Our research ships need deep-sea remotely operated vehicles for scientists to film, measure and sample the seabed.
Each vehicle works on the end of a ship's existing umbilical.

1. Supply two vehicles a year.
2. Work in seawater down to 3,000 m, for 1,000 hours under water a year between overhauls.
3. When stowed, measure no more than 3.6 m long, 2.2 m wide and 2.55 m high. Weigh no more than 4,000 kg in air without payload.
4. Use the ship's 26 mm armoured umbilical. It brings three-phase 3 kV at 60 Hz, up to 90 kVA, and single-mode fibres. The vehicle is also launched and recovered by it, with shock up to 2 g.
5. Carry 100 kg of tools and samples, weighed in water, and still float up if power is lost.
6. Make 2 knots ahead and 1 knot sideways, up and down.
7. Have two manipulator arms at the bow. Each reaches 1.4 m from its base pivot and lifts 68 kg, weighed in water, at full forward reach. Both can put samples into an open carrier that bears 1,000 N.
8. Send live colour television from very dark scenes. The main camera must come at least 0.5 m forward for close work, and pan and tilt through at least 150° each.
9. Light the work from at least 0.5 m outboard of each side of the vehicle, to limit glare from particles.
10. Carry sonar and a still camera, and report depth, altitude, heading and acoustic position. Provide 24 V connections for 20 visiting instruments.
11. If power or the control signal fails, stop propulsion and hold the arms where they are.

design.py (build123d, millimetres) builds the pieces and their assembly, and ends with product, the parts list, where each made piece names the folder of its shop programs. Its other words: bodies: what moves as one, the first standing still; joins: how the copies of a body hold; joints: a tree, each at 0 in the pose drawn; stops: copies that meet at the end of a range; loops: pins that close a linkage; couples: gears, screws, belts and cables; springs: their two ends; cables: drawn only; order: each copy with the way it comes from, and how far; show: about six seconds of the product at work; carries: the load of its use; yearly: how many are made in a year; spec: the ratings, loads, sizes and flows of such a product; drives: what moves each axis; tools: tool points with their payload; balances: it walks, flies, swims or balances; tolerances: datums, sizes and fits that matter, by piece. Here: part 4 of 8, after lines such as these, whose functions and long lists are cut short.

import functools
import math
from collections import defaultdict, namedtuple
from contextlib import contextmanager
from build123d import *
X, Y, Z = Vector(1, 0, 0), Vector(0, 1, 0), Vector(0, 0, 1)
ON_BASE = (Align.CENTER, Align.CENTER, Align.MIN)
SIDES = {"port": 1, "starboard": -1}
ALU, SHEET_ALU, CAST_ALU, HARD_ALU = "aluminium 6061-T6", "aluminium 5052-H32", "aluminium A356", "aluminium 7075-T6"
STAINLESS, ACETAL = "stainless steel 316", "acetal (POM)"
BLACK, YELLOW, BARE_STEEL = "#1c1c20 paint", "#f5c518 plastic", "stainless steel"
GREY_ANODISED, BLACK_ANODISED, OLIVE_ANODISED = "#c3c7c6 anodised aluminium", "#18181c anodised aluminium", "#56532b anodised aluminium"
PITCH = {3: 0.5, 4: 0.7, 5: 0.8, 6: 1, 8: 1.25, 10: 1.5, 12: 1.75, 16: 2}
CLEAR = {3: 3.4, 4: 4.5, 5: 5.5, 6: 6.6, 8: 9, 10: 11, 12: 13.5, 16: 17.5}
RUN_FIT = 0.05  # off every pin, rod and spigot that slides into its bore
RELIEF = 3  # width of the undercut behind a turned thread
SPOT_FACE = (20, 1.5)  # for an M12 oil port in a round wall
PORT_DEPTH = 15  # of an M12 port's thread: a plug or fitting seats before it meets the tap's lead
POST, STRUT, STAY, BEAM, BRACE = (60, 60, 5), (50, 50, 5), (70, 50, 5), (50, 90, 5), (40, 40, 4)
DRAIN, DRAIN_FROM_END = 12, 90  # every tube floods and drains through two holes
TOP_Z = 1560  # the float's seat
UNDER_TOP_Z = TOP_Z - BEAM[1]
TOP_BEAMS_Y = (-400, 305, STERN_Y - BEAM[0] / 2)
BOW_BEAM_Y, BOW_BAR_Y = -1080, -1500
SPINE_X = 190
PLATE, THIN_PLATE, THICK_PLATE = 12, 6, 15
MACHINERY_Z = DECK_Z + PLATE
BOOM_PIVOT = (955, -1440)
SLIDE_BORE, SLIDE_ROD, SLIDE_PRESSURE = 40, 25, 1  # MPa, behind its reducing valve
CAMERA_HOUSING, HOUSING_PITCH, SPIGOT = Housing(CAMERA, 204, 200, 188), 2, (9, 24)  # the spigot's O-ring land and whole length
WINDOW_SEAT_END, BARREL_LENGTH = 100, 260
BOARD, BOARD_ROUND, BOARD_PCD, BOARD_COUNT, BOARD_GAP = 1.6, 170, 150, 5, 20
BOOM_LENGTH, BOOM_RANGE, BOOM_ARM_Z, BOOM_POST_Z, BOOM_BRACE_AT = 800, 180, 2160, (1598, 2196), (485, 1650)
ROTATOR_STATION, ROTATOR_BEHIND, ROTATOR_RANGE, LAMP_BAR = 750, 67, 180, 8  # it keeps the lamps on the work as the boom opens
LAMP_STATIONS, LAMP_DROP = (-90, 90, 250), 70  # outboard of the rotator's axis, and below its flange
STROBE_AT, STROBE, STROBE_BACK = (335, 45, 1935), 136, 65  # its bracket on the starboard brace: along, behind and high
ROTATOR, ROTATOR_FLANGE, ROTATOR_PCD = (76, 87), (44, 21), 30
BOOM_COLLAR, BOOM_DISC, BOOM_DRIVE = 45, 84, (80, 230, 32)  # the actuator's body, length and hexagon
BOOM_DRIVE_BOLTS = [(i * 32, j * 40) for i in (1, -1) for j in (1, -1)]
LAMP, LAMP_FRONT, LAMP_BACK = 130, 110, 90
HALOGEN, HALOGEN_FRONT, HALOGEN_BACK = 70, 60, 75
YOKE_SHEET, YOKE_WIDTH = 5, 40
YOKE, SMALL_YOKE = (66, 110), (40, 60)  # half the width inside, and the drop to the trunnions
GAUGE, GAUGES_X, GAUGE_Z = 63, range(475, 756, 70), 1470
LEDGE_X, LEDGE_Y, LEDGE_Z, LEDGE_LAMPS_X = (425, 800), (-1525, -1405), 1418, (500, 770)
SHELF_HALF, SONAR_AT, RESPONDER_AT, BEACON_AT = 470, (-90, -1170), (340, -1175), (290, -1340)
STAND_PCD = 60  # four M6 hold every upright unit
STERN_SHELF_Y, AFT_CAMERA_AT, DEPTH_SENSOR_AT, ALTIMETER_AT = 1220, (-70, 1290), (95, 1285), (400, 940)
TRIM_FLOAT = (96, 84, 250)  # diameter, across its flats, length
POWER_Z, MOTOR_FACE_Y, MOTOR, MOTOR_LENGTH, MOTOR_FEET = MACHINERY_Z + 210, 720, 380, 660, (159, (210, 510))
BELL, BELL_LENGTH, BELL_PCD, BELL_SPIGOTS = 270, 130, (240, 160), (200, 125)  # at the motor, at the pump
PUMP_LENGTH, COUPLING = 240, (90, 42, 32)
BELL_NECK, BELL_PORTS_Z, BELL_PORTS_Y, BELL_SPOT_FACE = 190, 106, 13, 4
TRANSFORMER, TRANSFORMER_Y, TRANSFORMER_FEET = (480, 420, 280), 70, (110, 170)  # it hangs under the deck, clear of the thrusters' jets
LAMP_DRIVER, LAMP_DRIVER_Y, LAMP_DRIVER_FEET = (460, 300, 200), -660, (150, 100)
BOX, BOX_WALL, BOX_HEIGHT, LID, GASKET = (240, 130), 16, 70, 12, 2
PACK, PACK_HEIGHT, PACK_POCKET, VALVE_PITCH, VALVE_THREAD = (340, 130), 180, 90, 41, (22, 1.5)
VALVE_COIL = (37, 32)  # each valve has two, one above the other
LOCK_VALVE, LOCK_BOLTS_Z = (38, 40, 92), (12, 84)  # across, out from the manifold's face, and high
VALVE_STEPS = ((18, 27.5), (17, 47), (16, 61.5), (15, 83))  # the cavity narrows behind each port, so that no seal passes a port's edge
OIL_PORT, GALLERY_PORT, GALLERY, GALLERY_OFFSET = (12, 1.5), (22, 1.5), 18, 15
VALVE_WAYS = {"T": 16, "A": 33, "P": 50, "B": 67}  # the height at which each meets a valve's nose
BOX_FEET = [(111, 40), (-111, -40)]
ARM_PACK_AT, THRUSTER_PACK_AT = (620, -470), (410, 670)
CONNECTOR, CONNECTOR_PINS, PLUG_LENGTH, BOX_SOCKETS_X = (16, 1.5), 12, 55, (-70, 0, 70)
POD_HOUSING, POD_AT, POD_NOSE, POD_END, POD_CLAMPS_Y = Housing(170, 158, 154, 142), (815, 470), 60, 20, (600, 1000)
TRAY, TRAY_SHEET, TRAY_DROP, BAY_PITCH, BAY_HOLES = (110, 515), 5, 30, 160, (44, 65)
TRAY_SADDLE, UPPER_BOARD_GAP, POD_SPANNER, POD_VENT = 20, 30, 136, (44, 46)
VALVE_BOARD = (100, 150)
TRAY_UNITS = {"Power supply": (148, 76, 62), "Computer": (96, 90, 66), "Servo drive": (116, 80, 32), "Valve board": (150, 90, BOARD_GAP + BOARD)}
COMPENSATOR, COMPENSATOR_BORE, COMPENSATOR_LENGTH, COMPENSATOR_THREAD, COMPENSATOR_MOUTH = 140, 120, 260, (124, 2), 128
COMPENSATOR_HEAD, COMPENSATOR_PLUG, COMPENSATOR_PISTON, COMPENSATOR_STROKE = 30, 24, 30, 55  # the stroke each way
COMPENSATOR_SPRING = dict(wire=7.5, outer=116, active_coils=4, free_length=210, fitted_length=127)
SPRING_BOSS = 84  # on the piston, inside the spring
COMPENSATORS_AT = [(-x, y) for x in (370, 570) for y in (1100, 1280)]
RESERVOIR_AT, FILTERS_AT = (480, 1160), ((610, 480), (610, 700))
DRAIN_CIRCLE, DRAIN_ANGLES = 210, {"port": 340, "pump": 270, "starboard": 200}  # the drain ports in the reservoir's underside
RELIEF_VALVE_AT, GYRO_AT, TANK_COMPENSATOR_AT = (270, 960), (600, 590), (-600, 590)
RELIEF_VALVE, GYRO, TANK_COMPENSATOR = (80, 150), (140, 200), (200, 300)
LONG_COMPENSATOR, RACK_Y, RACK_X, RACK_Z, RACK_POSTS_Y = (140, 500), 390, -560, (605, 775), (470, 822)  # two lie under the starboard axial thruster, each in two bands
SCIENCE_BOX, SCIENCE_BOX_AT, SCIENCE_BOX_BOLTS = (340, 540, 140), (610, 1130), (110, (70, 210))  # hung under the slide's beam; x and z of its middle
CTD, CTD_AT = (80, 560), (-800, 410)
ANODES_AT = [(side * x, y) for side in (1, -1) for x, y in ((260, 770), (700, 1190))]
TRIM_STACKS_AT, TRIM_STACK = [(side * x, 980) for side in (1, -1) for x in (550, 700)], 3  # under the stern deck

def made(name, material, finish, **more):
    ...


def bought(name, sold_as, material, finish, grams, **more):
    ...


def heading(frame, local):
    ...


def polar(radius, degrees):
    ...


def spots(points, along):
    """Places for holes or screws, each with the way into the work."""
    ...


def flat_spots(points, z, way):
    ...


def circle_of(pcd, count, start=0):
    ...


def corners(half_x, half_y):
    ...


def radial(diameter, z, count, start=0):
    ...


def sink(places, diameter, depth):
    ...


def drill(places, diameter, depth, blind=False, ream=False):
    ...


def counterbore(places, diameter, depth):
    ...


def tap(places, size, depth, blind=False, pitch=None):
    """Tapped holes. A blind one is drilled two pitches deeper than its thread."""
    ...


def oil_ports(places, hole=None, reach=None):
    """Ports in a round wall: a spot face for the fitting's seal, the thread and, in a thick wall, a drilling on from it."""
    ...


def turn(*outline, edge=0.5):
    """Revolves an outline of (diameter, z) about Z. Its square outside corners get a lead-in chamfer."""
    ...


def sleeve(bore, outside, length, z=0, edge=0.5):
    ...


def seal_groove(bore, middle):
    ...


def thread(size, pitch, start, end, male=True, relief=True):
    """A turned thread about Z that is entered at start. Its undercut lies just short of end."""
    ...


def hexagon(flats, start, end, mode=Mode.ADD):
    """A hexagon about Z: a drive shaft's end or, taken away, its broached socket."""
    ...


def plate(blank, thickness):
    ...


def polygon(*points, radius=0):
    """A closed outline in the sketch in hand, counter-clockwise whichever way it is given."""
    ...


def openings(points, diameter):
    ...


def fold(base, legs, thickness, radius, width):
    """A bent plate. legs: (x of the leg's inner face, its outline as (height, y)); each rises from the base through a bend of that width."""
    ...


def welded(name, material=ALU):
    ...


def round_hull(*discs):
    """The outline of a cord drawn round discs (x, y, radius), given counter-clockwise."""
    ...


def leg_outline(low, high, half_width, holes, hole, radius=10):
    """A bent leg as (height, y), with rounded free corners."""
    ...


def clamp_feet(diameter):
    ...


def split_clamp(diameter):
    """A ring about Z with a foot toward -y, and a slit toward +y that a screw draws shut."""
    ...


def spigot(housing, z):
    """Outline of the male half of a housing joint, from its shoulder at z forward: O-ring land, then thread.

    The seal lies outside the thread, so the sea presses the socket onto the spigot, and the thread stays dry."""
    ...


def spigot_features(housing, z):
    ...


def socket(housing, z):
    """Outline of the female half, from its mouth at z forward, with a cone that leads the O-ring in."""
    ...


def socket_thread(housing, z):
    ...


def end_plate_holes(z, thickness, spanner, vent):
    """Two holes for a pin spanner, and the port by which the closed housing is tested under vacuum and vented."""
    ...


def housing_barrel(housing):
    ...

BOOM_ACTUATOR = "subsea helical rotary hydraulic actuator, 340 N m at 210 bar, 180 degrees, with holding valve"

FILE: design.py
@bought("Boom actuator case", BOOM_ACTUATOR, "ductile iron", BLACK, 6200)
def make_boom_actuator_case():
    body, length, _ = BOOM_DRIVE
    with BuildPart() as case:
        turn((0, -length), (body, -length), (body, -length + 25), (body - 6, -length + 25), (body - 6, -60), (body, -60), (body, 0), (BOOM_COLLAR + 0.1, 0), (BOOM_COLLAR + 0.1, -10), (56.1, -10), (56.1, -length + 30), (0, -length + 30), edge=1)
        with BuildSketch() as flange:
            RectangleRounded(BOOM_DISC, 100, 8)
            openings([(0, 0)], body - 4)
            openings(BOOM_DRIVE_BOLTS, CLEAR[8])
        extrude(flange.sketch, amount=-THICK_PLATE)
    return case.part


@bought("Boom actuator shaft", BOOM_ACTUATOR, "alloy steel", BARE_STEEL, 2200)
def make_boom_actuator_shaft():
    _, length, flats = BOOM_DRIVE
    with BuildPart() as shaft:
        turn((0, -length + 30.1), (56, -length + 30.1), (56, -10.1), (BOOM_COLLAR, -10.1), (BOOM_COLLAR, PLATE + 1), (0, PLATE + 1))
        hexagon(flats - RUN_FIT, PLATE + 1, BOOM_POST_Z[0] - TOP_Z)
    return shaft.part


LAMP_ROTATOR = "subsea rotary servo actuator with worm gear and potentiometer, 24 V 20 W, 14 N m, 20 N m at stall, RS-485, 3000 m"
ROTATOR_SCREWS, LAMP_BAR_HOLES = circle_of(ROTATOR_PCD, 4, 45), [(x, -ROTATOR_BEHIND) for x in LAMP_STATIONS]


@bought("Rotator case", LAMP_ROTATOR, "aluminium", BLACK_ANODISED, 1300)
def make_rotator_case():
    (body, height), flange = ROTATOR, ROTATOR_FLANGE[0]
    with BuildPart() as case:
        turn((flange + 0.1, 0), (body, 0), (body, height), (0, height), (0, 30), (flange + 0.1, 30), edge=1.5)
        tap(flat_spots(STAND_SCREWS, 0, 1), 6, 14)
    return case.part


@bought("Rotator shaft", LAMP_ROTATOR, STAINLESS, BARE_STEEL, 500)
def make_rotator_shaft():
    flange, drop = ROTATOR_FLANGE
    with BuildPart() as shaft:
        turn((0, -drop), (flange, -drop), (flange, 30), (0, 30))
        tap(flat_spots(ROTATOR_SCREWS, -drop, 1), 6, 14)
    return shaft.part


@welded("Rotator bracket")
def make_rotator_bracket():
    """Under the boom's arm, about the rotator's axis"""
    front = -ROTATOR_BEHIND - STRUT[0] / 2
    with BuildPart() as bracket:
        with BuildSketch() as blank:
            polygon((-45, front), (45, front), (45, 42), (-45, 42), radius=10)
            openings([(0, 0)], ROTATOR_FLANGE[0] + 2)
            openings([(ROTATOR_STATION - BOOM_LENGTH + DRAIN_FROM_END, -ROTATOR_BEHIND)], DRAIN)
        plate(blank, LAMP_BAR)
        drill(flat_spots(STAND_SCREWS, LAMP_BAR, -1), CLEAR[6], LAMP_BAR)
    return bracket.part


def lamp_bar(holes):
    with BuildPart() as bar:
        with BuildSketch() as blank:
            round_hull((0, 0, 28), *[(*hole, YOKE_WIDTH / 2) for hole in (holes[0], holes[-1])])
            openings(ROTATOR_SCREWS, CLEAR[6])
            openings(holes, CLEAR[10])
        plate(blank, LAMP_BAR)
    return bar.part


@made("Lamp bar", ALU, BLACK_ANODISED)
def make_lamp_bar():
    return lamp_bar(LAMP_BAR_HOLES[:2])


@made("Camera bar", ALU, BLACK_ANODISED)
def make_camera_bar():
    return lamp_bar(LAMP_BAR_HOLES)


@made("Lamp post", ALU, BLACK_ANODISED)
def make_lamp_post():
    """Hangs a bar below its rotator."""
    with BuildPart() as post:
        turn((0, 0), (ROTATOR_FLANGE[0], 0), (ROTATOR_FLANGE[0], LAMP_DROP), (0, LAMP_DROP))
        drill(flat_spots(ROTATOR_SCREWS, LAMP_DROP, -1), CLEAR[6], LAMP_DROP)
    return post.part


@welded("Strobe bracket")
def make_strobe_bracket():
    """Level, on the after face of the starboard boom's brace; about the strobe's bolt."""
    face = BRACE[1] / 2 - STROBE_AT[1]
    with BuildPart() as bracket:
        with BuildSketch() as blank:
            polygon((-75, face), (25, face), (25, 22), (-55, 22), (-75, 0), radius=3)
            openings([(0, 0)], CLEAR[10])
        plate(blank, PLATE)
    return bracket.part


def lamp_yoke(inside, drop):
    bend, half = 8, YOKE_WIDTH / 2
    with BuildSketch() as leg:
        polygon((YOKE_SHEET + bend, -half), (drop, -half), (drop, half), (YOKE_SHEET + bend, half))
        with Locations((drop, 0)):
            Circle(half)
        openings([(drop, 0)], CLEAR[8])
    with BuildPart() as yoke:
        with BuildSketch() as base:
            Rectangle(2 * (inside - bend), YOKE_WIDTH)
            openings([(0, 0)], CLEAR[10])
        fold(base, [(inside, leg), (-inside, leg)], YOKE_SHEET, bend, YOKE_WIDTH)
    return yoke.part


@made("Lamp yoke", STAINLESS, BARE_STEEL)
def make_lamp_yoke():
    return lamp_yoke(*YOKE)


@made("Small yoke", STAINLESS, BARE_STEEL)
def make_small_yoke():
    return lamp_yoke(*SMALL_YOKE)


def on_trunnions(*outline, inside=YOKE[0]):
    """A round unit that looks along +z and hangs in a yoke by two tapped bosses."""
    with BuildPart() as unit:
        turn(*outline, edge=1.5)
        Cylinder(13, 2 * inside, rotation=(0, 90, 0))
        for way in (1, -1):
            tap(spots([(way * inside, 0, 0)], X * -way), 8, 14)
    return unit.part


def lamp_body(back):
    mouth = LAMP - 36
    return on_trunnions((0, -back), (24, -back), (24, 30 - back), (84, 30 - back), (104, 45 - back), (104, LAMP_FRONT - 60), (LAMP, LAMP_FRONT - 45), (LAMP, LAMP_FRONT), (mouth + 10, LAMP_FRONT), (mouth, LAMP_FRONT - 8), (mouth, LAMP_FRONT - 30), (0, LAMP_FRONT - 30))


def lamp_glass():
    with BuildPart() as glass:
        turn((0, LAMP_FRONT - 30), (LAMP - 36, LAMP_FRONT - 30), (LAMP - 36, LAMP_FRONT - 12), (50, LAMP_FRONT - 6), (0, LAMP_FRONT - 4), edge=0)
    return glass.part


FLOOD_LAMP, HALOGEN_LAMP = "subsea metal-halide lamp 400 W, for an outside ballast, 3000 m", "subsea halogen lamp 250 W 120 V, 3000 m"


@bought("Lamp body", FLOOD_LAMP, "aluminium", "#2a2a2e anodised aluminium", 2600)
def make_lamp_body():
    return lamp_body(LAMP_BACK)


@bought("Lamp glass", FLOOD_LAMP, "glass", "#eef1f2 glass", 400)
def make_lamp_glass():
    return lamp_glass()


@bought("Halogen body", HALOGEN_LAMP, "aluminium", "#2a2a2e anodised aluminium", 600)
def make_halogen_body():
    back, front, mouth = HALOGEN_BACK, HALOGEN_FRONT, HALOGEN - 14
    return on_trunnions((0, -back), (24, -back), (24, 25 - back), (48, 25 - back), (58, 35 - back), (58, front - 35), (HALOGEN, front - 28), (HALOGEN, front), (mouth, front), (mouth, front - 12), (0, front - 12), inside=SMALL_YOKE[0])


@bought("Halogen glass", HALOGEN_LAMP, "glass", "#eef1f2 glass", 70)
def make_halogen_glass():
    with BuildPart() as glass:
        turn((0, HALOGEN_FRONT - 12), (HALOGEN - 14, HALOGEN_FRONT - 12), (HALOGEN - 14, HALOGEN_FRONT - 3), (30, HALOGEN_FRONT), (0, HALOGEN_FRONT + 1), edge=0)
    return glass.part


@bought("Strobe", "subsea flash for the still camera, 24 V 30 W, 3000 m", "aluminium", BLACK_ANODISED, 3000)
def make_strobe():
    return on_trunnions((0, -STROBE_BACK), (24, -STROBE_BACK), (24, -50), (96, -50), (116, -35), (116, 30), (STROBE, 40), (STROBE, 80), (STROBE - 20, 80), (STROBE - 26, 68), (60, 76), (0, 78))


@bought("Still camera", "subsea digital still camera with dome port, 24 V 20 W, 3000 m", "titanium", "#55575a steel", 11000)
def make_still_camera():
    return on_trunnions((0, -220), (110, -220), (126, -210), (126, -60), (136, -60), (136, -35), (126, -35), (126, 90), (142, 100), (142, 150), (150, 150), (150, 220), (130, 220), (120, 200), (70, 214), (0, 218))


@bought("Monochrome camera", "subsea monochrome camera 24 V 4 W, 3000 m", "aluminium", BLACK_ANODISED, 1500)
def make_monochrome_camera():
    return on_trunnions((0, -110), (24, -110), (24, -85), (80, -85), (80, 80), (90, 80), (90, 105), (64, 105), (60, 98), (0, 98))


SONAR = "scanning sonar 330 and 675 kHz, 24 V 15 W, 3000 m"


@bought("Sonar body", SONAR, "aluminium", BLACK_ANODISED, 2900)
def make_sonar_body():
    return on_trunnions((0, -150), (24, -150), (24, -125), (90, -125), (90, 50), (0, 50))


@bought("Sonar head", SONAR, "polyurethane", "#d8262c plastic", 600)
def make_sonar_head():
    with BuildPart() as head:
        turn((0, 50), (100, 50), (100, 120), (90, 134), (64, 142), (0, 144))
    return head.part


STAND_SCREWS = circle_of(STAND_PCD, 4, 45)


def upright(*outline):
    """A round unit that stands on z = 0, on four screws."""
    with BuildPart() as unit:
        turn((0, 0), *outline, edge=1.5)
        tap(flat_spots(STAND_SCREWS, 0, 1), 6, 16)
    return unit.part


@bought("Responder", "acoustic responder 24 V 10 W, 3000 m", "aluminium", "#e8701c paint", 7500)
def make_responder():
    return upright((120, 0), (120, 100), (110, 100), (110, 230), (124, 230), (124, 250), (110, 250), (110, 380), (80, 400), (80, 425), (0, 430))


@bought("Beacon", "radio and flash beacon with its own battery, 3000 m", "aluminium", "#6f7276 anodised aluminium", 3200)
def make_beacon():
    return upright((86, 0), (86, 130), (110, 130), (110, 150), (92, 150), (92, 195), (124, 195), (124, 215), (104, 220), (104, 255), (80, 265), (0, 265))


@bought("Depth sensor", "quartz depth sensor 0 to 45 MPa, 24 V 1 W", STAINLESS, BARE_STEEL, 2400)
def make_depth_sensor():
    return upright((80, 0), (80, 20), (64, 20), (64, 190), (24, 190), (24, 215), (0, 215))


@bought("Altimeter", "echo sounder 200 kHz, 24 V 3 W, 3000 m", "aluminium", BLACK_ANODISED, 1800)
def make_altimeter():
    return upright((80, 0), (80, 170), (90, 175), (90, 215), (0, 215))


@bought("Gyrocompass", "fibre-optic gyrocompass with pitch and roll, 24 V 12 W, RS-485, 3000 m", "titanium", "#55575a steel", 8500)
def make_gyrocompass():
    body, height = GYRO
    return upright((body, 0), (body, 20), (body - 14, 20), (body - 14, height - 20), (body, height - 20), (body, height), (0, height))


PANEL_GAUGE = f"oil-filled back-entry pressure gauge {GAUGE}, G1/4"
G_QUARTER = (13.16, 1.337)


@bought("Gauge case", PANEL_GAUGE, STAINLESS, BARE_STEEL, 170)
def make_gauge_case():
    with BuildPart() as case:
        turn((0, -PLATE - 6), (G_QUARTER[0], -PLATE - 6), (G_QUARTER[0], 0), (22, 0), (22, 6), (GAUGE - 3, 6), (GAUGE - 3, 28), (GAUGE + 3, 28), (GAUGE + 3, 36), (GAUGE - 7, 36), (GAUGE - 7, 30), (0, 30), edge=1)
        thread(*G_QUARTER, -PLATE - 6, 0, relief=False)
    return case.part


@bought("Gauge dial", PANEL_GAUGE, "acrylic", "white plastic", 15)
def make_gauge_dial():
    with BuildPart() as dial:
        turn((0, 30), (GAUGE - 7, 30), (GAUGE - 7, 34), (0, 34), edge=0)
    return dial.part


@welded("Gauge panel")
def make_gauge_panel():
    low, high = LEDGE_Z + PLATE, TOP_Z - STRUT[1]
    with BuildPart() as panel:
        with BuildSketch() as blank:
            polygon((LEDGE_X[0], low), (LEDGE_X[1], low), (LEDGE_X[1], high), (LEDGE_X[0], high))
        plate(blank, PLATE)
        tap(flat_spots([(x, GAUGE_Z) for x in GAUGES_X], PLATE, -1), G_QUARTER[0], PLATE, pitch=G_QUARTER[1])
    return panel.part


@welded("Lamp ledge")
def make_lamp_ledge():
    with BuildPart() as ledge:
        with BuildSketch() as blank:
            polygon(*[(LEDGE_X[i], LEDGE_Y[j]) for i, j in ((0, 0), (1, 0), (1, 1), (0, 1))], radius=10)
            openings([(x, BOOM_PIVOT[1]) for x in LEDGE_LAMPS_X], CLEAR[10])
        plate(blank, PLATE)
    return ledge.part


def around(centre, points):
    return [(centre[0] + x, centre[1] + y) for x, y in points]


@welded("Sensor shelf")
def make_sensor_shelf():
    with BuildPart() as shelf:
        with BuildSketch() as blank:
            polygon((-SHELF_HALF, BOW_BAR_Y), (SHELF_HALF, BOW_BAR_Y), (SHELF_HALF, BOW_BEAM_Y), (-SHELF_HALF, BOW_BEAM_Y), radius=10)
            with Locations((0, -1350)):
                RectangleRounded(280, 200, 30, mode=Mode.SUBTRACT)
            with Locations((-335, -1290)):
                RectangleRounded(190, 320, 30, mode=Mode.SUBTRACT)
            openings([SONAR_AT], CLEAR[10])
            openings(around(RESPONDER_AT, STAND_SCREWS) + around(BEACON_AT, STAND_SCREWS), CLEAR[6])
        plate(blank, THIN_PLATE)
    return shelf.part


@welded("Stern shelf")
def make_stern_shelf():
    with BuildPart() as shelf:
        with BuildSketch() as blank:
            polygon((-SPINE_X, STERN_SHELF_Y), (SPINE_X, STERN_SHELF_Y), (SPINE_X, TOP_BEAMS_Y[2]), (-SPINE_X, TOP_BEAMS_Y[2]), radius=10)
            openings([AFT_CAMERA_AT], CLEAR[10])
            openings(around(DEPTH_SENSOR_AT, STAND_SCREWS), CLEAR[6])
        plate(blank, THIN_PLATE)
    return shelf.part


@bought("Trim float", "deep-water trim float 1.6 litres, 3000 m", "syntactic resin", "#f08a1c plastic", 850)
def make_trim_float():
    diameter, flats, length = TRIM_FLOAT
    end = length / 2
    with BuildPart() as buoy:
        turn((0, -end), (diameter - 40, -end), (diameter, 25 - end), (diameter, end - 25), (diameter - 40, end), (0, end))
        Box(diameter, flats, length, mode=Mode.INTERSECT)
        drill(spots([(0, flats / 2, 0)], -Y), CLEAR[10], flats)
    return buoy.part


# ---------------------------------------------------------------- power unit: z runs forward from the motor's face, +x points down

MAIN_MOTOR = "oil-filled subsea induction motor 55.9 kW, 3 kV, 60 Hz, four poles"
MAIN_PUMP = "pressure-compensated axial piston pump 85 cm3, 210 bar, with case drain port"
BELL_SCREWS = [circle_of(pcd, 4, 45) for pcd in BELL_PCD]
BELL_SEALS_Z = (5, BELL_LENGTH - 4.5)
BELL_PORTS = spots([(BELL_SPOT_FACE - BELL_NECK / 2, way * BELL_PORTS_Y, BELL_PORTS_Z) for way in (1, -1)], X)  # the pump's case drain comes in at one, and goes on to the reservoir
MOTOR_BOLTS = [(side * MOTOR_FEET[0], -z) for side in SIDES.values() for z in MOTOR_FEET[1]]


@bought("Main motor case", MAIN_MOTOR, "aluminium", BLACK, 255000)
def make_main_motor_case():
    back, drop = -MOTOR_LENGTH, POWER_Z - MACHINERY_Z
    with BuildPart() as case:
        turn((0, back), (MOTOR - 80, back), (MOTOR, back + 30), (MOTOR, back + 70), (MOTOR - 24, back + 70), (MOTOR - 24, -70), (MOTOR, -70), (MOTOR, -15), (BELL + 20, 0),
             (BELL_SPIGOTS[0] - RUN_FIT, 0), (BELL_SPIGOTS[0] - RUN_FIT, 10), (60.1, 10), (60.1, -20), (200.4, -20), (200.4, back + 60), (0, back + 60), edge=1)
        seal_groove(BELL_SPIGOTS[0], BELL_SEALS_Z[0])
        with Locations(*[(drop, 0, -z) for z in MOTOR_FEET[1]]):
            Box(100, 2 * MOTOR_FEET[0] + 50, 70, align=(Align.MAX, Align.CENTER, Align.CENTER))
        tap(spots([(drop, y, z) for y, z in MOTOR_BOLTS], -X), 12, 30)
        tap(flat_spots(BELL_SCREWS[0], 0, -1), 12, 25)
    return case.part


@bought("Main motor rotor", MAIN_MOTOR, "steel", "steel", 85000)
def make_main_motor_rotor():
    with BuildPart() as rotor:
        turn((0, 60.1 - MOTOR_LENGTH), (200, 60.1 - MOTOR_LENGTH), (200, -20.1), (60, -20.1), (60, 12), (0, 12))
        hexagon(COUPLING[1] - RUN_FIT, 12, 60)
    return rotor.part


@made("Bell housing", ALU, BLACK_ANODISED)
def make_bell_housing():
    """Sealed at both spigots and full of oil, so the shaft seals of motor and pump have the sea's pressure on both sides."""
    with BuildPart() as bell:
        turn((BELL_SPIGOTS[0], 0), (BELL, 0), (BELL, 18), (216, 18), (216, 45), (BELL_NECK, 90), (BELL_NECK, BELL_LENGTH), (BELL_SPIGOTS[1], BELL_LENGTH), (BELL_SPIGOTS[1], 95), (BELL_SPIGOTS[0], 30), edge=1)
        drill(flat_spots(BELL_SCREWS[0], 0, 1), CLEAR[12], 18)
        tap(flat_spots(BELL_SCREWS[1], BELL_LENGTH, -1), 12, 24, blind=True)
        counterbore([(at - along * BELL_SPOT_FACE, along) for at, along in BELL_PORTS], SPOT_FACE[0], BELL_SPOT_FACE)
        tap(BELL_PORTS, OIL_PORT[0], PORT_DEPTH, blind=True, pitch=OIL_PORT[1])
        drill(BELL_PORTS, 8, 32)
    return bell.part


@bought("Shaft coupling", "jaw coupling 90 x 106, 325 N m", "steel", "steel", 3600)
def make_shaft_coupling():
    with BuildPart() as coupling:
        turn((0, 12), (75, 12), (75, 40), (COUPLING[0], 40), (COUPLING[0], 90), (75, 90), (75, BELL_LENGTH - 12), (0, BELL_LENGTH - 12), edge=1)
        hexagon(COUPLING[1], 12, 61, Mode.SUBTRACT)
        hexagon(COUPLING[2], 74, BELL_LENGTH - 12, Mode.SUBTRACT)
    return coupling.part


@bought("Pump case", MAIN_PUMP, "cast iron", BLACK, 40000)
def make_pump_case():
    z, end = BELL_LENGTH, BELL_LENGTH + PUMP_LENGTH
    with BuildPart() as case:
        turn((0, end), (150, end), (180, end - 15), (180, z + 110), (134, z + 70), (134, z + 20), (190, z + 20), (190, z), (BELL_SPIGOTS[1] - RUN_FIT, z), (BELL_SPIGOTS[1] - RUN_FIT, z - 9), (45.1, z - 9), (45.1, z + 60), (0, z + 60), edge=1)
        seal_groove(BELL_SPIGOTS[1], BELL_SEALS_Z[1])
        with Locations((-80, 0, z + 165)):
            Box(50, 70, 100, align=(Align.MAX, Align.CENTER, Align.CENTER))
        with Locations((0, 0, z + 180)):
            Cylinder(28, 210, rotation=(90, 0, 0))
        drill(flat_spots(BELL_SCREWS[1], z, 1), CLEAR[12], 20)
    return case.part


@bought("Pump shaft", MAIN_PUMP, "alloy steel", BARE_STEEL, 1200)
def make_pump_shaft():
    with BuildPart() as shaft:
        turn((0, BELL_LENGTH + 60), (45, BELL_LENGTH + 60), (45, BELL_LENGTH - 12), (0, BELL_LENGTH - 12))
        hexagon(COUPLING[2] - RUN_FIT, 75, BELL_LENGTH - 12)
    return shaft.part


def hanging_tank(size, feet, screw):
    """An oil-filled tank with a flange at its base and one at its lid."""
    width, length, height = size
    with BuildPart() as tank:
        with BuildSketch():
            RectangleRounded(width - 30, length - 30, 25)
        extrude(amount=height)
        with BuildSketch(Plane.XY, Plane.XY.offset(height - 45)):
            RectangleRounded(width, length, 30)
        extrude(amount=25)
        tap(flat_spots(corners(*feet), 0, 1), screw, 25)
    return tank.part


@bought("Transformer", "oil-filled subsea transformer 3 kV to 120 V, 8 kVA, with termination chamber for cores and fibres, outputs fused at 10 and 32 A", "aluminium", BLACK, 150000)
def make_transformer():
    return hanging_tank(TRANSFORMER, TRANSFORMER_FEET, 12)


@bought("Lamp driver", "self-compensated subsea lamp driver, 120 V, RS-485, six fused and switched outputs, five with 400 W ballast and igniter, 3000 m", "aluminium", BLACK, 38000)
def make_lamp_driver():
    return hanging_tank(LAMP_DRIVER, LAMP_DRIVER_FEET, 10)


@bought("Long compensator", "rolling-diaphragm oil compensator 2.7 litres, 0.5 bar, with level indicator", "acetal (POM)", "black plastic", 6500)
def make_long_compensator():
    body, length = LONG_COMPENSATOR
    with BuildPart() as unit:
        turn((0, 0), (body - 30, 0), (body, 15), (body, length - 15), (body - 30, length), (0, length))
    return unit.part


@made("Compensator band", ALU, GREY_ANODISED)
def make_compensator_band():
    return split_clamp(LONG_COMPENSATOR[0])


@welded("Rack post")
def make_rack_post():
    """Drawn in (y, z) about its foot."""
    feet, top = clamp_feet(LONG_COMPENSATOR[0]), RACK_Z[1] + 40 - MACHINERY_Z
    with BuildPart() as post:
        with BuildSketch() as blank:
            polygon((-22, 0), (22, 0), (22, top), (-22, top), radius=2)
        plate(blank, THICK_PLATE)
        drill(flat_spots([(0, z + way * feet - MACHINERY_Z) for z in RACK_Z for way in (1, -1)], THICK_PLATE, -1), CLEAR[6], THICK_PLATE)
    return post.part


SCIENCE_BOX_SCREWS = [(way * SCIENCE_BOX_BOLTS[0], y) for way in (1, -1) for y in SCIENCE_BOX_BOLTS[1]]


@bought("Science box", "oil-filled junction box for science instruments, twelve switched ports, 24 V, 3000 m", "aluminium, filled with oil", BLACK_ANODISED, 30000)
def make_science_box():
    """z runs from its back to its lid, and y up."""
    width, height, depth = SCIENCE_BOX
    with BuildPart() as box:
        with BuildSketch():
            RectangleRounded(width - 24, height - 24, 20)
        extrude(amount=depth - 28)
        with BuildSketch(Plane.XY.offset(depth - 28)):
            RectangleRounded(width, height, 30)
        extrude(amount=28)
        chamfer(box.edges().group_by(Axis.Z)[-1], 4)
        tap(flat_spots(SCIENCE_BOX_SCREWS, 0, 1), 10, 18)
    return box.part


@welded("Box hanger")
def make_box_hanger():
    """About the middle of its science box"""
    (x, (low, _)), top = SCIENCE_BOX_BOLTS, UNDER_TOP_Z - SCIENCE_BOX_AT[1]
    with BuildPart() as hanger:
        with BuildSketch() as blank:
            polygon((-x - 25, low - 25), (x + 25, low - 25), (x + 25, top), (-x - 25, top), radius=3)
            with Locations((0, (low + top) / 2 - 12)):
                RectangleRounded(2 * x - 60, top - low - 70, 30, mode=Mode.SUBTRACT)
            openings(SCIENCE_BOX_SCREWS, CLEAR[10])
        plate(blank, PLATE)
    return hanger.part


@bought("CTD probe", "conductivity, temperature and oxygen probe, 24 V 3 W, 3000 m", "titanium", BARE_STEEL, 5200)
def make_ctd_probe():
    body, height = CTD
    return upright((body, 0), (body, 25), (body - 12, 25), (body - 12, height - 150), (body, height - 150), (body, height - 120), (50, height - 110), (50, height), (0, height))


@bought("Tank compensator", "rolling-diaphragm oil compensator 5 litres, 0.5 bar, with level indicator", "acetal (POM)", "black plastic", 9000)
def make_tank_compensator():
    body, height = TANK_COMPENSATOR
    return upright((body, 0), (body, 30), (body - 20, 30), (body - 20, 130), (body, 130), (body, 160), (body - 20, 160), (body - 20, height - 15), (body - 50, height), (0, height))


@bought("Relief valve", "pilot-operated relief valve in its line body, set to 230 bar, 200 litres a minute", STAINLESS, BARE_STEEL, 4200)
def make_relief_valve():
    body, height = RELIEF_VALVE
    return upright((body, 0), (body, height - 40), (44, height - 40), (44, height), (0, height))


@bought("Oil reservoir", "compensated oil reservoir 12 litres, 0.5 bar, with three drain ports and level sensor", "aluminium", BLACK, 24000)
def make_oil_reservoir():
    return upright((300, 0), (300, 30), (276, 30), (276, 200), (300, 200), (300, 235), (276, 235), (276, 380), (240, 400), (40, 400), (40, 425), (0, 425))


@bought("Oil filter", "subsea pressure filter 10 micron, water-absorbing, 160 litres a minute, 210 bar", "aluminium", BLACK_ANODISED, 7500)
def make_oil_filter():
    return upright((130, 0), (130, 80), (104, 80), (104, 300), (70, 325), (32, 325), (32, 345), (0, 345))


def cast_block(length, width, height):
    with BuildPart() as block:
        with BuildSketch():
            RectangleRounded(length, width, 12)
        extrude(amount=height, taper=8)
        Hole(CLEAR[10] / 2)
    return block.part


ANODE, TRIM_WEIGHT = (110, 60, 28), (180, 110, 48)


@bought("Anode", "zinc anode 1.1 kg, bolt-on", "zinc", "zinc", 1100)
def make_anode():
    return cast_block(*ANODE)


@bought("Trim weight", "lead trim weight 9.5 kg, bolt-on", "lead", "#4a4c50 paint", 9500)
def make_trim_weight():
    return cast_block(*TRIM_WEIGHT)


# ---------------------------------------------------------------- valve packs and junction boxes, filled with oil under a clear lid

VALVES_X = [k * VALVE_PITCH for k in range(-3, 4)]
VALVE_FLOOR = PACK_HEIGHT - PACK_POCKET
PACK_SOCKET = [(Vector(PACK[0] / 2, 0, PACK_HEIGHT - 25), -X)]
BOX_SOCKETS = [(Vector(x, way * BOX[1] / 2, BOX_HEIGHT / 2 + 4), Y * -way) for x in BOX_SOCKETS_X for way in (1, -1)]
PACK_FILL_PORTS = spots([(-PACK[0] / 2, way * 28, PACK_HEIGHT - 25) for way in (1, -1)], X)  # a compensator's oil comes in at one, and goes on from the other
BOX_FILL_PORTS = [(Vector(way * BOX[0] / 2, 0, BOX_HEIGHT / 2 + 10), X * -way) for way in (1, -1)]
STRIP_SCREWS = [(-75, 0), (75, 0)]


def lid_screws(size):
    spaces = round(size[0] / 75)
    return [((2 * k / spaces - 1) * (size[0] / 2 - 12), j * (size[1] - BOX_WALL) / 2) for k in range(spaces + 1) for j in (1, -1)]


def outboard_face(side, x, heights, out=0):
    """Places on the face of a manifold that looks away from the vehicle's middle."""
    return spots([(x, -side * (PACK[1] / 2 + out), z) for z in heights], Y * side)


def work_ports(side, station, out=0):
    return outboard_face(side, VALVES_X[station], (VALVE_WAYS["A"], VALVE_WAYS["B"]), out)


def gallery_end(side, name, end):
    return Vector(end * PACK[0] / 2, side * GALLERY_OFFSET, VALVE_WAYS[name]), X * -end


def box_outline(size, hollow):
    with BuildSketch() as outline:
        RectangleRounded(size[0] - 2 * BOX_WALL * hollow, size[1] - 2 * BOX_WALL * hollow, 12)
    return outline.sketch


def lidded_block(size, height, pocket):
    extrude(box_outline(size, False), amount=height)
    extrude(Plane.XY.offset(height) * box_outline(size, True), amount=-pocket, mode=Mode.SUBTRACT)
    tap(flat_spots(lid_screws(size), height, -1), 6, 14, blind=True)


def valve_manifold(side):
    """Seven valve cavities. The tank gallery, port A, the pressure gallery and port B meet each one above the other.
    A station's two ports take its hoses, or a lock valve on two screws."""
    cavities = flat_spots([(x, 0) for x in VALVES_X], VALVE_FLOOR, -1)
    ports = [spot for station in range(len(VALVES_X)) for spot in work_ports(side, station)]
    galleries = [gallery_end(side, name, end) for name in "PT" for end in (1, -1)]
    with BuildPart() as block:
        lidded_block(PACK, PACK_HEIGHT, PACK_POCKET)
        tap(cavities, VALVE_THREAD[0], 14, blind=True, pitch=VALVE_THREAD[1])
        for diameter, depth in VALVE_STEPS:
            drill(cavities, diameter, depth, blind=True, ream=True)
        drill(cavities, diameter - 0.25, depth + 1, blind=True)  # room for the reamer's lead
        tap(ports, OIL_PORT[0], PORT_DEPTH, blind=True, pitch=OIL_PORT[1])
        drill(ports, 8, PACK[1] / 2 - 5)
        tap([spot for x in VALVES_X for spot in outboard_face(side, x, LOCK_BOLTS_Z)], 6, 13, blind=True)
        tap(galleries, GALLERY_PORT[0], 17, blind=True, pitch=GALLERY_PORT[1])
        drill(galleries, GALLERY, PACK[0] / 2)
        tap(PACK_FILL_PORTS, OIL_PORT[0], BOX_WALL, pitch=OIL_PORT[1])
        tap(PACK_SOCKET, CONNECTOR[0], BOX_WALL, pitch=CONNECTOR[1])
        tap(flat_spots(BOX_FEET, 0, 1), 10, 16, blind=True)
    return block.part


@made("Port manifold", ALU, BLACK_ANODISED)
def make_port_manifold():
    return valve_manifold(SIDES["port"])


@made("Starboard manifold", ALU, BLACK_ANODISED)
def make_starboard_manifold():
    return valve_manifold(SIDES["starboard"])


def cartridge():
    """The seals between the four ports of its nose come with it. A socket spanner of 19 reaches its hexagon from above."""
    ends = [-12, *(1 - depth for _, depth in VALVE_STEPS)]
    nose = [(diameter - RUN_FIT, z) for (diameter, _), pair in zip(VALVE_STEPS, zip(ends, ends[1:])) for z in pair]
    (coil, high), collar = VALVE_COIL, 10
    top = collar + 2 * high
    with BuildPart() as valve:
        turn((0, ends[-1]), *nose[::-1], (VALVE_THREAD[0], -12), (VALVE_THREAD[0], 0), (28, 0), (28, collar), (coil, collar), (coil, top), (0, top), edge=0.2)
        hexagon(19, top, top + 12)
        thread(*VALVE_THREAD, -12, 0, relief=False)
    return valve.part


@bought("Valve", "proportional spool cartridge valve 4/3, closed centre, two coils 24 V 8 W, 28 l/min, 350 bar, M22 x 1.5", "steel", "zinc steel", 660)
def make_valve():
    return cartridge()


@bought("Slide valve", f"proportional pressure-reducing cartridge valve with two outlets, 210 to {10 * SLIDE_PRESSURE} bar, two coils 24 V 8 W, M22 x 1.5", "steel", "zinc steel", 660)
def make_slide_valve():
    return cartridge()


@bought("Lock valve", "dual counterbalance valve with port relief at 250 bar, flange-mounted with its O-rings, 20 l/min", "aluminium with two steel cartridges", GREY_ANODISED, 560)
def make_lock_valve():
    """It holds an arm's axis when its valve is centred or the pump stops. z runs out from the manifold's face, and y up from its foot."""
    width, out, height = LOCK_VALVE
    with BuildPart() as valve:
        with BuildSketch():
            with Locations((0, sum(LOCK_BOLTS_Z) / 2)):
                RectangleRounded(width, height, 2)
        extrude(amount=out)
        drill(flat_spots([(0, y) for y in LOCK_BOLTS_Z], out, -1), CLEAR[6], out)
        sink(flat_spots([(0, VALVE_WAYS[way]) for way in "AB"], out, -1), 8, out)
    return valve.part


def screw_plug(thread_size, length, collar, key):
    with BuildPart() as plug:
        turn((0, -length), (thread_size[0], -length), (thread_size[0], 0), (collar[0], 0), collar, (0, collar[1]))
        thread(*thread_size, -length, 0, relief=False)
        hexagon(key, collar[1] - 7, collar[1], Mode.SUBTRACT)
    return plug.part


@bought("Port plug", "screw plug M12 x 1.5 with captive NBR seal, hexagon socket 6, 400 bar", STAINLESS, BARE_STEEL, 14)
def make_port_plug():
    return screw_plug(OIL_PORT, 12, (17, 3), 6)


@bought("Gallery plug", "screw plug M22 x 1.5 with captive NBR seal, hexagon socket 10, 400 bar", STAINLESS, BARE_STEEL, 52)
def make_gallery_plug():
    return screw_plug(GALLERY_PORT, 14, (27, 4), 10)


@made("Junction box", ALU, BLACK_ANODISED)
def make_junction_box():
    with BuildPart() as box:
        lidded_block(BOX, BOX_HEIGHT, BOX_HEIGHT - BOX_WALL)
        tap(BOX_SOCKETS, CONNECTOR[0], BOX_WALL, pitch=CONNECTOR[1])
        tap(BOX_FILL_PORTS, OIL_PORT[0], BOX_WALL, pitch=OIL_PORT[1])
        tap(flat_spots(STRIP_SCREWS, BOX_WALL, -1), 4, 9, blind=True)
        tap(flat_spots(BOX_FEET, 0, 1), 10, 16, blind=True)
    return box.part


@bought("Terminal block", "terminal block, 24 poles in two tiers, 2.5 mm2, 450 V, 20 A, with fuses", "PA6", "#d9d4c0 plastic", 140)
def make_terminal_block():
    with BuildPart() as block:
        Box(170, 30, 6, align=ON_BASE)
        with GridLocations(11, 0, 12, 1):
            Box(9.5, 30, 24, align=ON_BASE)
            Box(9.5, 16, 40, align=ON_BASE)
        drill(flat_spots(STRIP_SCREWS, 6, -1), CLEAR[4], 6)
    return block.part


def cover_sheet(size, hollow, thickness):
    with BuildPart() as sheet:
        with BuildSketch() as blank:
            add(box_outline(size, False))
            if hollow:
                add(box_outline(size, True), mode=Mode.SUBTRACT)
            openings(lid_screws(size), CLEAR[6])
        plate(blank, thickness)
    return sheet.part


@made("Box lid", "acrylic", "clear")
def make_box_lid():
    return cover_sheet(BOX, False, LID)


@made("Pack lid", "acrylic", "clear")
def make_pack_lid():
    return cover_sheet(PACK, False, LID)


@made("Box gasket", "rubber NBR", "black rubber")
def make_box_gasket():
    return cover_sheet(BOX, True, GASKET)


@made("Pack gasket", "rubber NBR", "black rubber")
def make_pack_gasket():
    return cover_sheet(PACK, True, GASKET)


def bulkhead_connector():
    with BuildPart() as plug:
        turn((0, -12), (CONNECTOR[0], -12), (CONNECTOR[0], 0), (22, 0), (22, 10), (18, 10), (18, 14), (24, 14), (24, 40), (12, PLUG_LENGTH), (0, PLUG_LENGTH))
        thread(*CONNECTOR, -12, 0, relief=False)
    return plug.part


@bought("Connector", "subsea bulkhead connector with its keyed plug, M16 x 1.5, 16 contacts, 600 V, 10 A, 3000 m", "brass", "#b8342a plastic", 130)
def make_connector():
    return bulkhead_connector()


@bought("Hybrid connector", "subsea hybrid bulkhead connector with its keyed plug, M16 x 1.5, two single-mode fibres and three contacts, 600 V, 15 A, 3000 m", STAINLESS, BARE_STEEL, 150)
def make_hybrid_connector():
    return bulkhead_connector()


# ---------------------------------------------------------------- electronics pods: z runs aft from the nose, +y points up

POD_BACK = POD_NOSE + 2 * BARREL_LENGTH
POD_FLOOR = POD_BACK - SPIGOT[1]
POD_SOCKETS = flat_spots([*(polar(50, angle) for angle in (270, 235, 305, 25, 155, 68, 112)), (0, 20)], POD_BACK + POD_END, -1)  # round the rim from the lowest up, then the middle
FIBRE_SOCKETS = (0, 7)  # of the port pod: the umbilical's feeder, and the main camera
TRAY_SCREWS = [(-30, -2), (30, -2)]

BAYS_X = [95 + k * BAY_PITCH for k in range(3)]


@made("Pod nose", HARD_ALU, GREY_ANODISED)
def make_pod_nose():
    with BuildPart() as nose:
        turn((0, 0), (POD_HOUSING.outside - 16, 0), (POD_HOUSING.outside, 8), *socket(POD_HOUSING, POD_NOSE), (POD_HOUSING.bore, POD_END + 8), (0, POD_END + 8))
        socket_thread(POD_HOUSING, POD_NOSE)
    return nose.part


@made("Pod barrel", HARD_ALU, GREY_ANODISED)
def make_pod_barrel():
    return housing_barrel(POD_HOUSING)


@made("Pod end plate", HARD_ALU, GREY_ANODISED)
def make_pod_end_plate():
    end = POD_BACK + POD_END
    with BuildPart() as lid:
        turn((0, end), (POD_HOUSING.outside - 16, end), (POD_HOUSING.outside, end - 8), *spigot(POD_HOUSING, POD_BACK), (0, POD_FLOOR))
        spigot_features(POD_HOUSING, POD_BACK)
        tap(flat_spots(TRAY_SCREWS, POD_FLOOR, 1), 6, 14, blind=True)
        tap(POD_SOCKETS, CONNECTOR[0], 16, blind=True, pitch=CONNECTOR[1])
        drill(POD_SOCKETS, 10, end - POD_FLOOR)
        end_plate_holes(end, end - POD_FLOOR, POD_SPANNER, POD_VENT)
    return lid.part


@made("Pod clamp", ALU, BLACK_ANODISED)
def make_pod_clamp():
    return split_clamp(POD_HOUSING.outside)


def bay_holes(x):
    return around((x, 0), corners(*BAY_HOLES[::-1]))


@made("Pod tray", SHEET_ALU, "bare aluminium")
def make_pod_tray():
    """x runs forward from the end plate, on which the tray's tab is screwed."""
    (width, length), bend = TRAY, 8
    leg = leg_outline(TRAY_SHEET + bend, TRAY_DROP + 10, width / 2, [(TRAY_DROP + y, x) for x, y in TRAY_SCREWS], CLEAR[6])
    with BuildPart() as tray:
        with BuildSketch() as base:
            polygon((bend - 10, -width / 2), (length - 15, -width / 2), (length - 15, width / 2), (bend - 10, width / 2))
        fold(base, [(-10, leg)], TRAY_SHEET, bend, width)
        tap(flat_spots([p for x in BAYS_X for p in bay_holes(x - 15)], TRAY_SHEET, -1), 4, TRAY_SHEET)
    return tray.part


@made("Tray saddle", ALU, "bare aluminium")
def make_tray_saddle():
    """Under each bay. It rests in the barrel on thermal grease, and so carries the tray and takes its heat to the sea."""
    with BuildPart() as saddle:
        with BuildSketch() as blank:
            Circle(POD_HOUSING.bore / 2 - 0.1)
            with Locations((0, -TRAY_DROP)):
                Rectangle(TRAY[0], POD_HOUSING.bore, align=(Align.CENTER, Align.MAX), mode=Mode.INTERSECT)
        plate(blank, TRAY_SADDLE)
    return saddle.part


@made("Valve board", "FR4", "green")
def make_valve_board():
    with BuildPart() as board:
        with BuildSketch():
            Rectangle(*VALVE_BOARD[::-1])
            openings(bay_holes(0), 4.3)
        extrude(amount=BOARD)
    return board.part


def tray_unit(length, width, height):
    with BuildPart() as unit:
        Box(*VALVE_BOARD[::-1], 2, align=ON_BASE)
        Box(length, width, height, align=ON_BASE)
        drill(flat_spots(bay_holes(0), 2, -1), CLEAR[4], 2)
    return unit.part


@bought("Power supply", "enclosed power supply 120 V to 48, 24 and 12 V, 1000 W, conduction cooled", "aluminium", "bare aluminium", 1300)
def make_power_supply():
    return tray_unit(*TRAY_UNITS["Power supply"])


@bought("Computer", "PC/104 computer with fibre multiplexer, RS-485 and sensor inputs, 24 V 25 W", "FR4", "#2c5d3c plastic", 700)
def make_computer():
    return tray_unit(*TRAY_UNITS["Computer"])


@bought("Servo drive", "two-axis brushless servo drive 48 V, 10 A peak, with brake outputs, commutating from absolute encoders", "aluminium", "#30343a paint", 450)
def make_servo_drive():
    return tray_unit(*TRAY_UNITS["Servo drive"])



SHELL_TOP = COMPENSATOR_HEAD + COMPENSATOR_LENGTH
PISTON_Z = COMPENSATOR_HEAD + COMPENSATOR_PLUG + COMPENSATOR_STROKE
GUIDE_ROD = 12


@made("Compensator shell", ACETAL, "black plastic")
def make_compensator_shell():
    length, land, core = COMPENSATOR_LENGTH, 9, COMPENSATOR_THREAD[0]
    with BuildPart() as shell:
        end = ((COMPENSATOR_MOUTH, 0), (COMPENSATOR_MOUTH, land), (core, land), (core, COMPENSATOR_PLUG + RELIEF), (COMPENSATOR_BORE, COMPENSATOR_PLUG + RELIEF))
        turn(*end[::-1], (COMPENSATOR, 0), (COMPENSATOR, length), *[(d, length - z) for d, z in end])
        thread(*COMPENSATOR_THREAD, land, COMPENSATOR_PLUG + RELIEF, male=False)
        thread(*COMPENSATOR_THREAD, length - land, length - COMPENSATOR_PLUG - RELIEF, male=False)
    return shell.part


def compensator_plug(height):
    """Stands on z = 0 with its thread upward."""
    land, top = COMPENSATOR_MOUTH - 0.1, height + COMPENSATOR_PLUG
    turn((0, 0), (COMPENSATOR, 0), (COMPENSATOR, height), (land, height), (land, height + 9), (COMPENSATOR_THREAD[0], height + 9), (COMPENSATOR_THREAD[0], top), (0, top))
    thread(*COMPENSATOR_THREAD, top, height + 9)


COMPENSATOR_PORT = radial(COMPENSATOR, COMPENSATOR_HEAD / 2, 1)


@made("Compensator head", ALU, BLACK_ANODISED)
def make_compensator_head():
    with BuildPart() as head:
        compensator_plug(COMPENSATOR_HEAD)
        seal_groove(COMPENSATOR_MOUTH, COMPENSATOR_HEAD + 4.5)
        tap(flat_spots(STAND_SCREWS, 0, 1), 6, 16, blind=True)
        oil_ports(COMPENSATOR_PORT, 6, 21.5)
        drill(flat_spots([(COMPENSATOR / 2 - 26, 0)], COMPENSATOR_HEAD + COMPENSATOR_PLUG, -1), 8, COMPENSATOR_PLUG + COMPENSATOR_HEAD / 2 + 4, blind=True)
    return head.part


@made("Compensator cap", ACETAL, "black plastic")
def make_compensator_cap():
    with BuildPart() as cap:
        compensator_plug(10)
        drill(flat_spots([(0, 0)], 10 + COMPENSATOR_PLUG, -1), GUIDE_ROD + 0.2, 10 + COMPENSATOR_PLUG)
        drill(flat_spots(circle_of(44, 4), 0, 1), 10, 10 + COMPENSATOR_PLUG)  # the sea comes in here
    return cap.part


@made("Compensator piston", ACETAL, "white plastic")
def make_compensator_piston():
    with BuildPart() as piston:
        turn((0, 0), (COMPENSATOR_BORE - 0.3, 0), (COMPENSATOR_BORE - 0.3, COMPENSATOR_PISTON), (SPRING_BOSS, COMPENSATOR_PISTON), (SPRING_BOSS, SPRING_GUIDE), (0, SPRING_GUIDE))
        seal_groove(COMPENSATOR_BORE, COMPENSATOR_PISTON / 2)
        tap(flat_spots([(0, 0)], SPRING_GUIDE, -1), 10, 26, blind=True)
    return piston.part


SPRING_GUIDE = SHELL_TOP - COMPENSATOR_PLUG - PISTON_Z - COMPENSATOR_STROKE  # its top is the stop


@made("Guide rod", STAINLESS, BARE_STEEL)
def make_guide_rod():
    length = 2 * COMPENSATOR_STROKE + COMPENSATOR_PLUG + 20
    with BuildPart() as rod:
        turn((0, -23), (10, -23), (10, 0), (GUIDE_ROD, 0), (GUIDE_ROD, length), (0, length))
        thread(10, PITCH[10], -23, 0)
    return rod.part


@made("Compensator spring", "stainless steel 304", BARE_STEEL)
def make_compensator_spring():
    spring = COMPENSATOR_SPRING
    with BuildPart() as coil:
        sleeve(spring["outer"] - 2 * spring["wire"], spring["outer"], spring["fitted_length"], edge=0)
    return coil.part


def along_y(x, y):
    return [(x - v, y + u) for u, v in BOX_FEET]


def reservoir_drain(name):
    return around(RESERVOIR_AT, [polar(DRAIN_CIRCLE / 2, DRAIN_ANGLES[name])])[0]


def deck_holes():
    both = SIDES.values()
    feet = clamp_feet(POD_HOUSING.outside)
    stands = [*COMPENSATORS_AT, RESERVOIR_AT, *FILTERS_AT, ALTIMETER_AT, RELIEF_VALVE_AT, GYRO_AT, TANK_COMPENSATOR_AT, CTD_AT]
    return [(CLEAR[12], [(x, MOTOR_FACE_Y - z) for x, z in MOTOR_BOLTS] + around((0, TRANSFORMER_Y), corners(*TRANSFORMER_FEET))),
            (CLEAR[10], [p for side in both for p in along_y(side * THRUSTER_PACK_AT[0], THRUSTER_PACK_AT[1])] + ANODES_AT + TRIM_STACKS_AT),
            (CLEAR[6], [p for at in stands for p in around(at, STAND_SCREWS)] + [(side * POD_AT[0] + u, y) for side in both for y in POD_CLAMPS_Y for u in (feet, -feet)]),
            (30, [reservoir_drain(name) for name in DRAIN_ANGLES])]


# ---------------------------------------------------------------- the assembly, step by step

PLACES, BODIES = defaultdict(list), defaultdict(list, vehicle=[])
JOINS, JOINTS, STOPS, LOOPS, COUPLES, DRIVES, TOOLS, SPRINGS, CABLES = [], [], [], [], [], [], [], [], []
ORDER = []
BENCH = [ORDER]
WORLD = Location()
UNITS, LEADS = {}, {}  # where each unit stands and each plug's lead leaves, for the wiring


def plain(vector):
    return [round(v, 7) + 0 for v in vector]


def note(piece, place, body):
    PLACES[piece].append(place)
    BODIES[body].append(name := f"{piece}-{len(PLACES[piece])}")
    return name


def step(names, way, travel):
    """Brings copies to their place: along one way or, from the place outward, along several moves."""
    moves = {"path": [plain(move) for move in way]} if isinstance(way, list) else {"from": plain(way), "travel": travel}
    BENCH[-1].append({"put": names, **moves})


def join(name, **joins):
    for kind, others in joins.items():
        JOINS.extend([name, other, kind] for other in ([others] if isinstance(others, str) else others))


def put(piece, place, body="vehicle", way=None, travel=120, back=False, **joins):
    """One copy. Unless a way is given it comes along its own z, or from the other end if back."""
    name = note(piece, place, body)
    step([name], heading(place, -Z if back else Z) if way is None else way, travel)
    join(name, **joins)
    return name


def put_unit(parts, place, way=None, travel=120, back=False):
    """The parts of one bought unit, as (piece, body), in one step."""
    names = [note(piece, place, body) for piece, body in parts]
    step(names, heading(place, -Z if back else Z) if way is None else way, travel)
    return names


@contextmanager
def built_aside(name, way, travel=300):
    BENCH.append([])
    yield
    steps = BENCH.pop()
    BENCH[-1].append({"group": name, "steps": steps})
    step(["@" + name], way, travel)
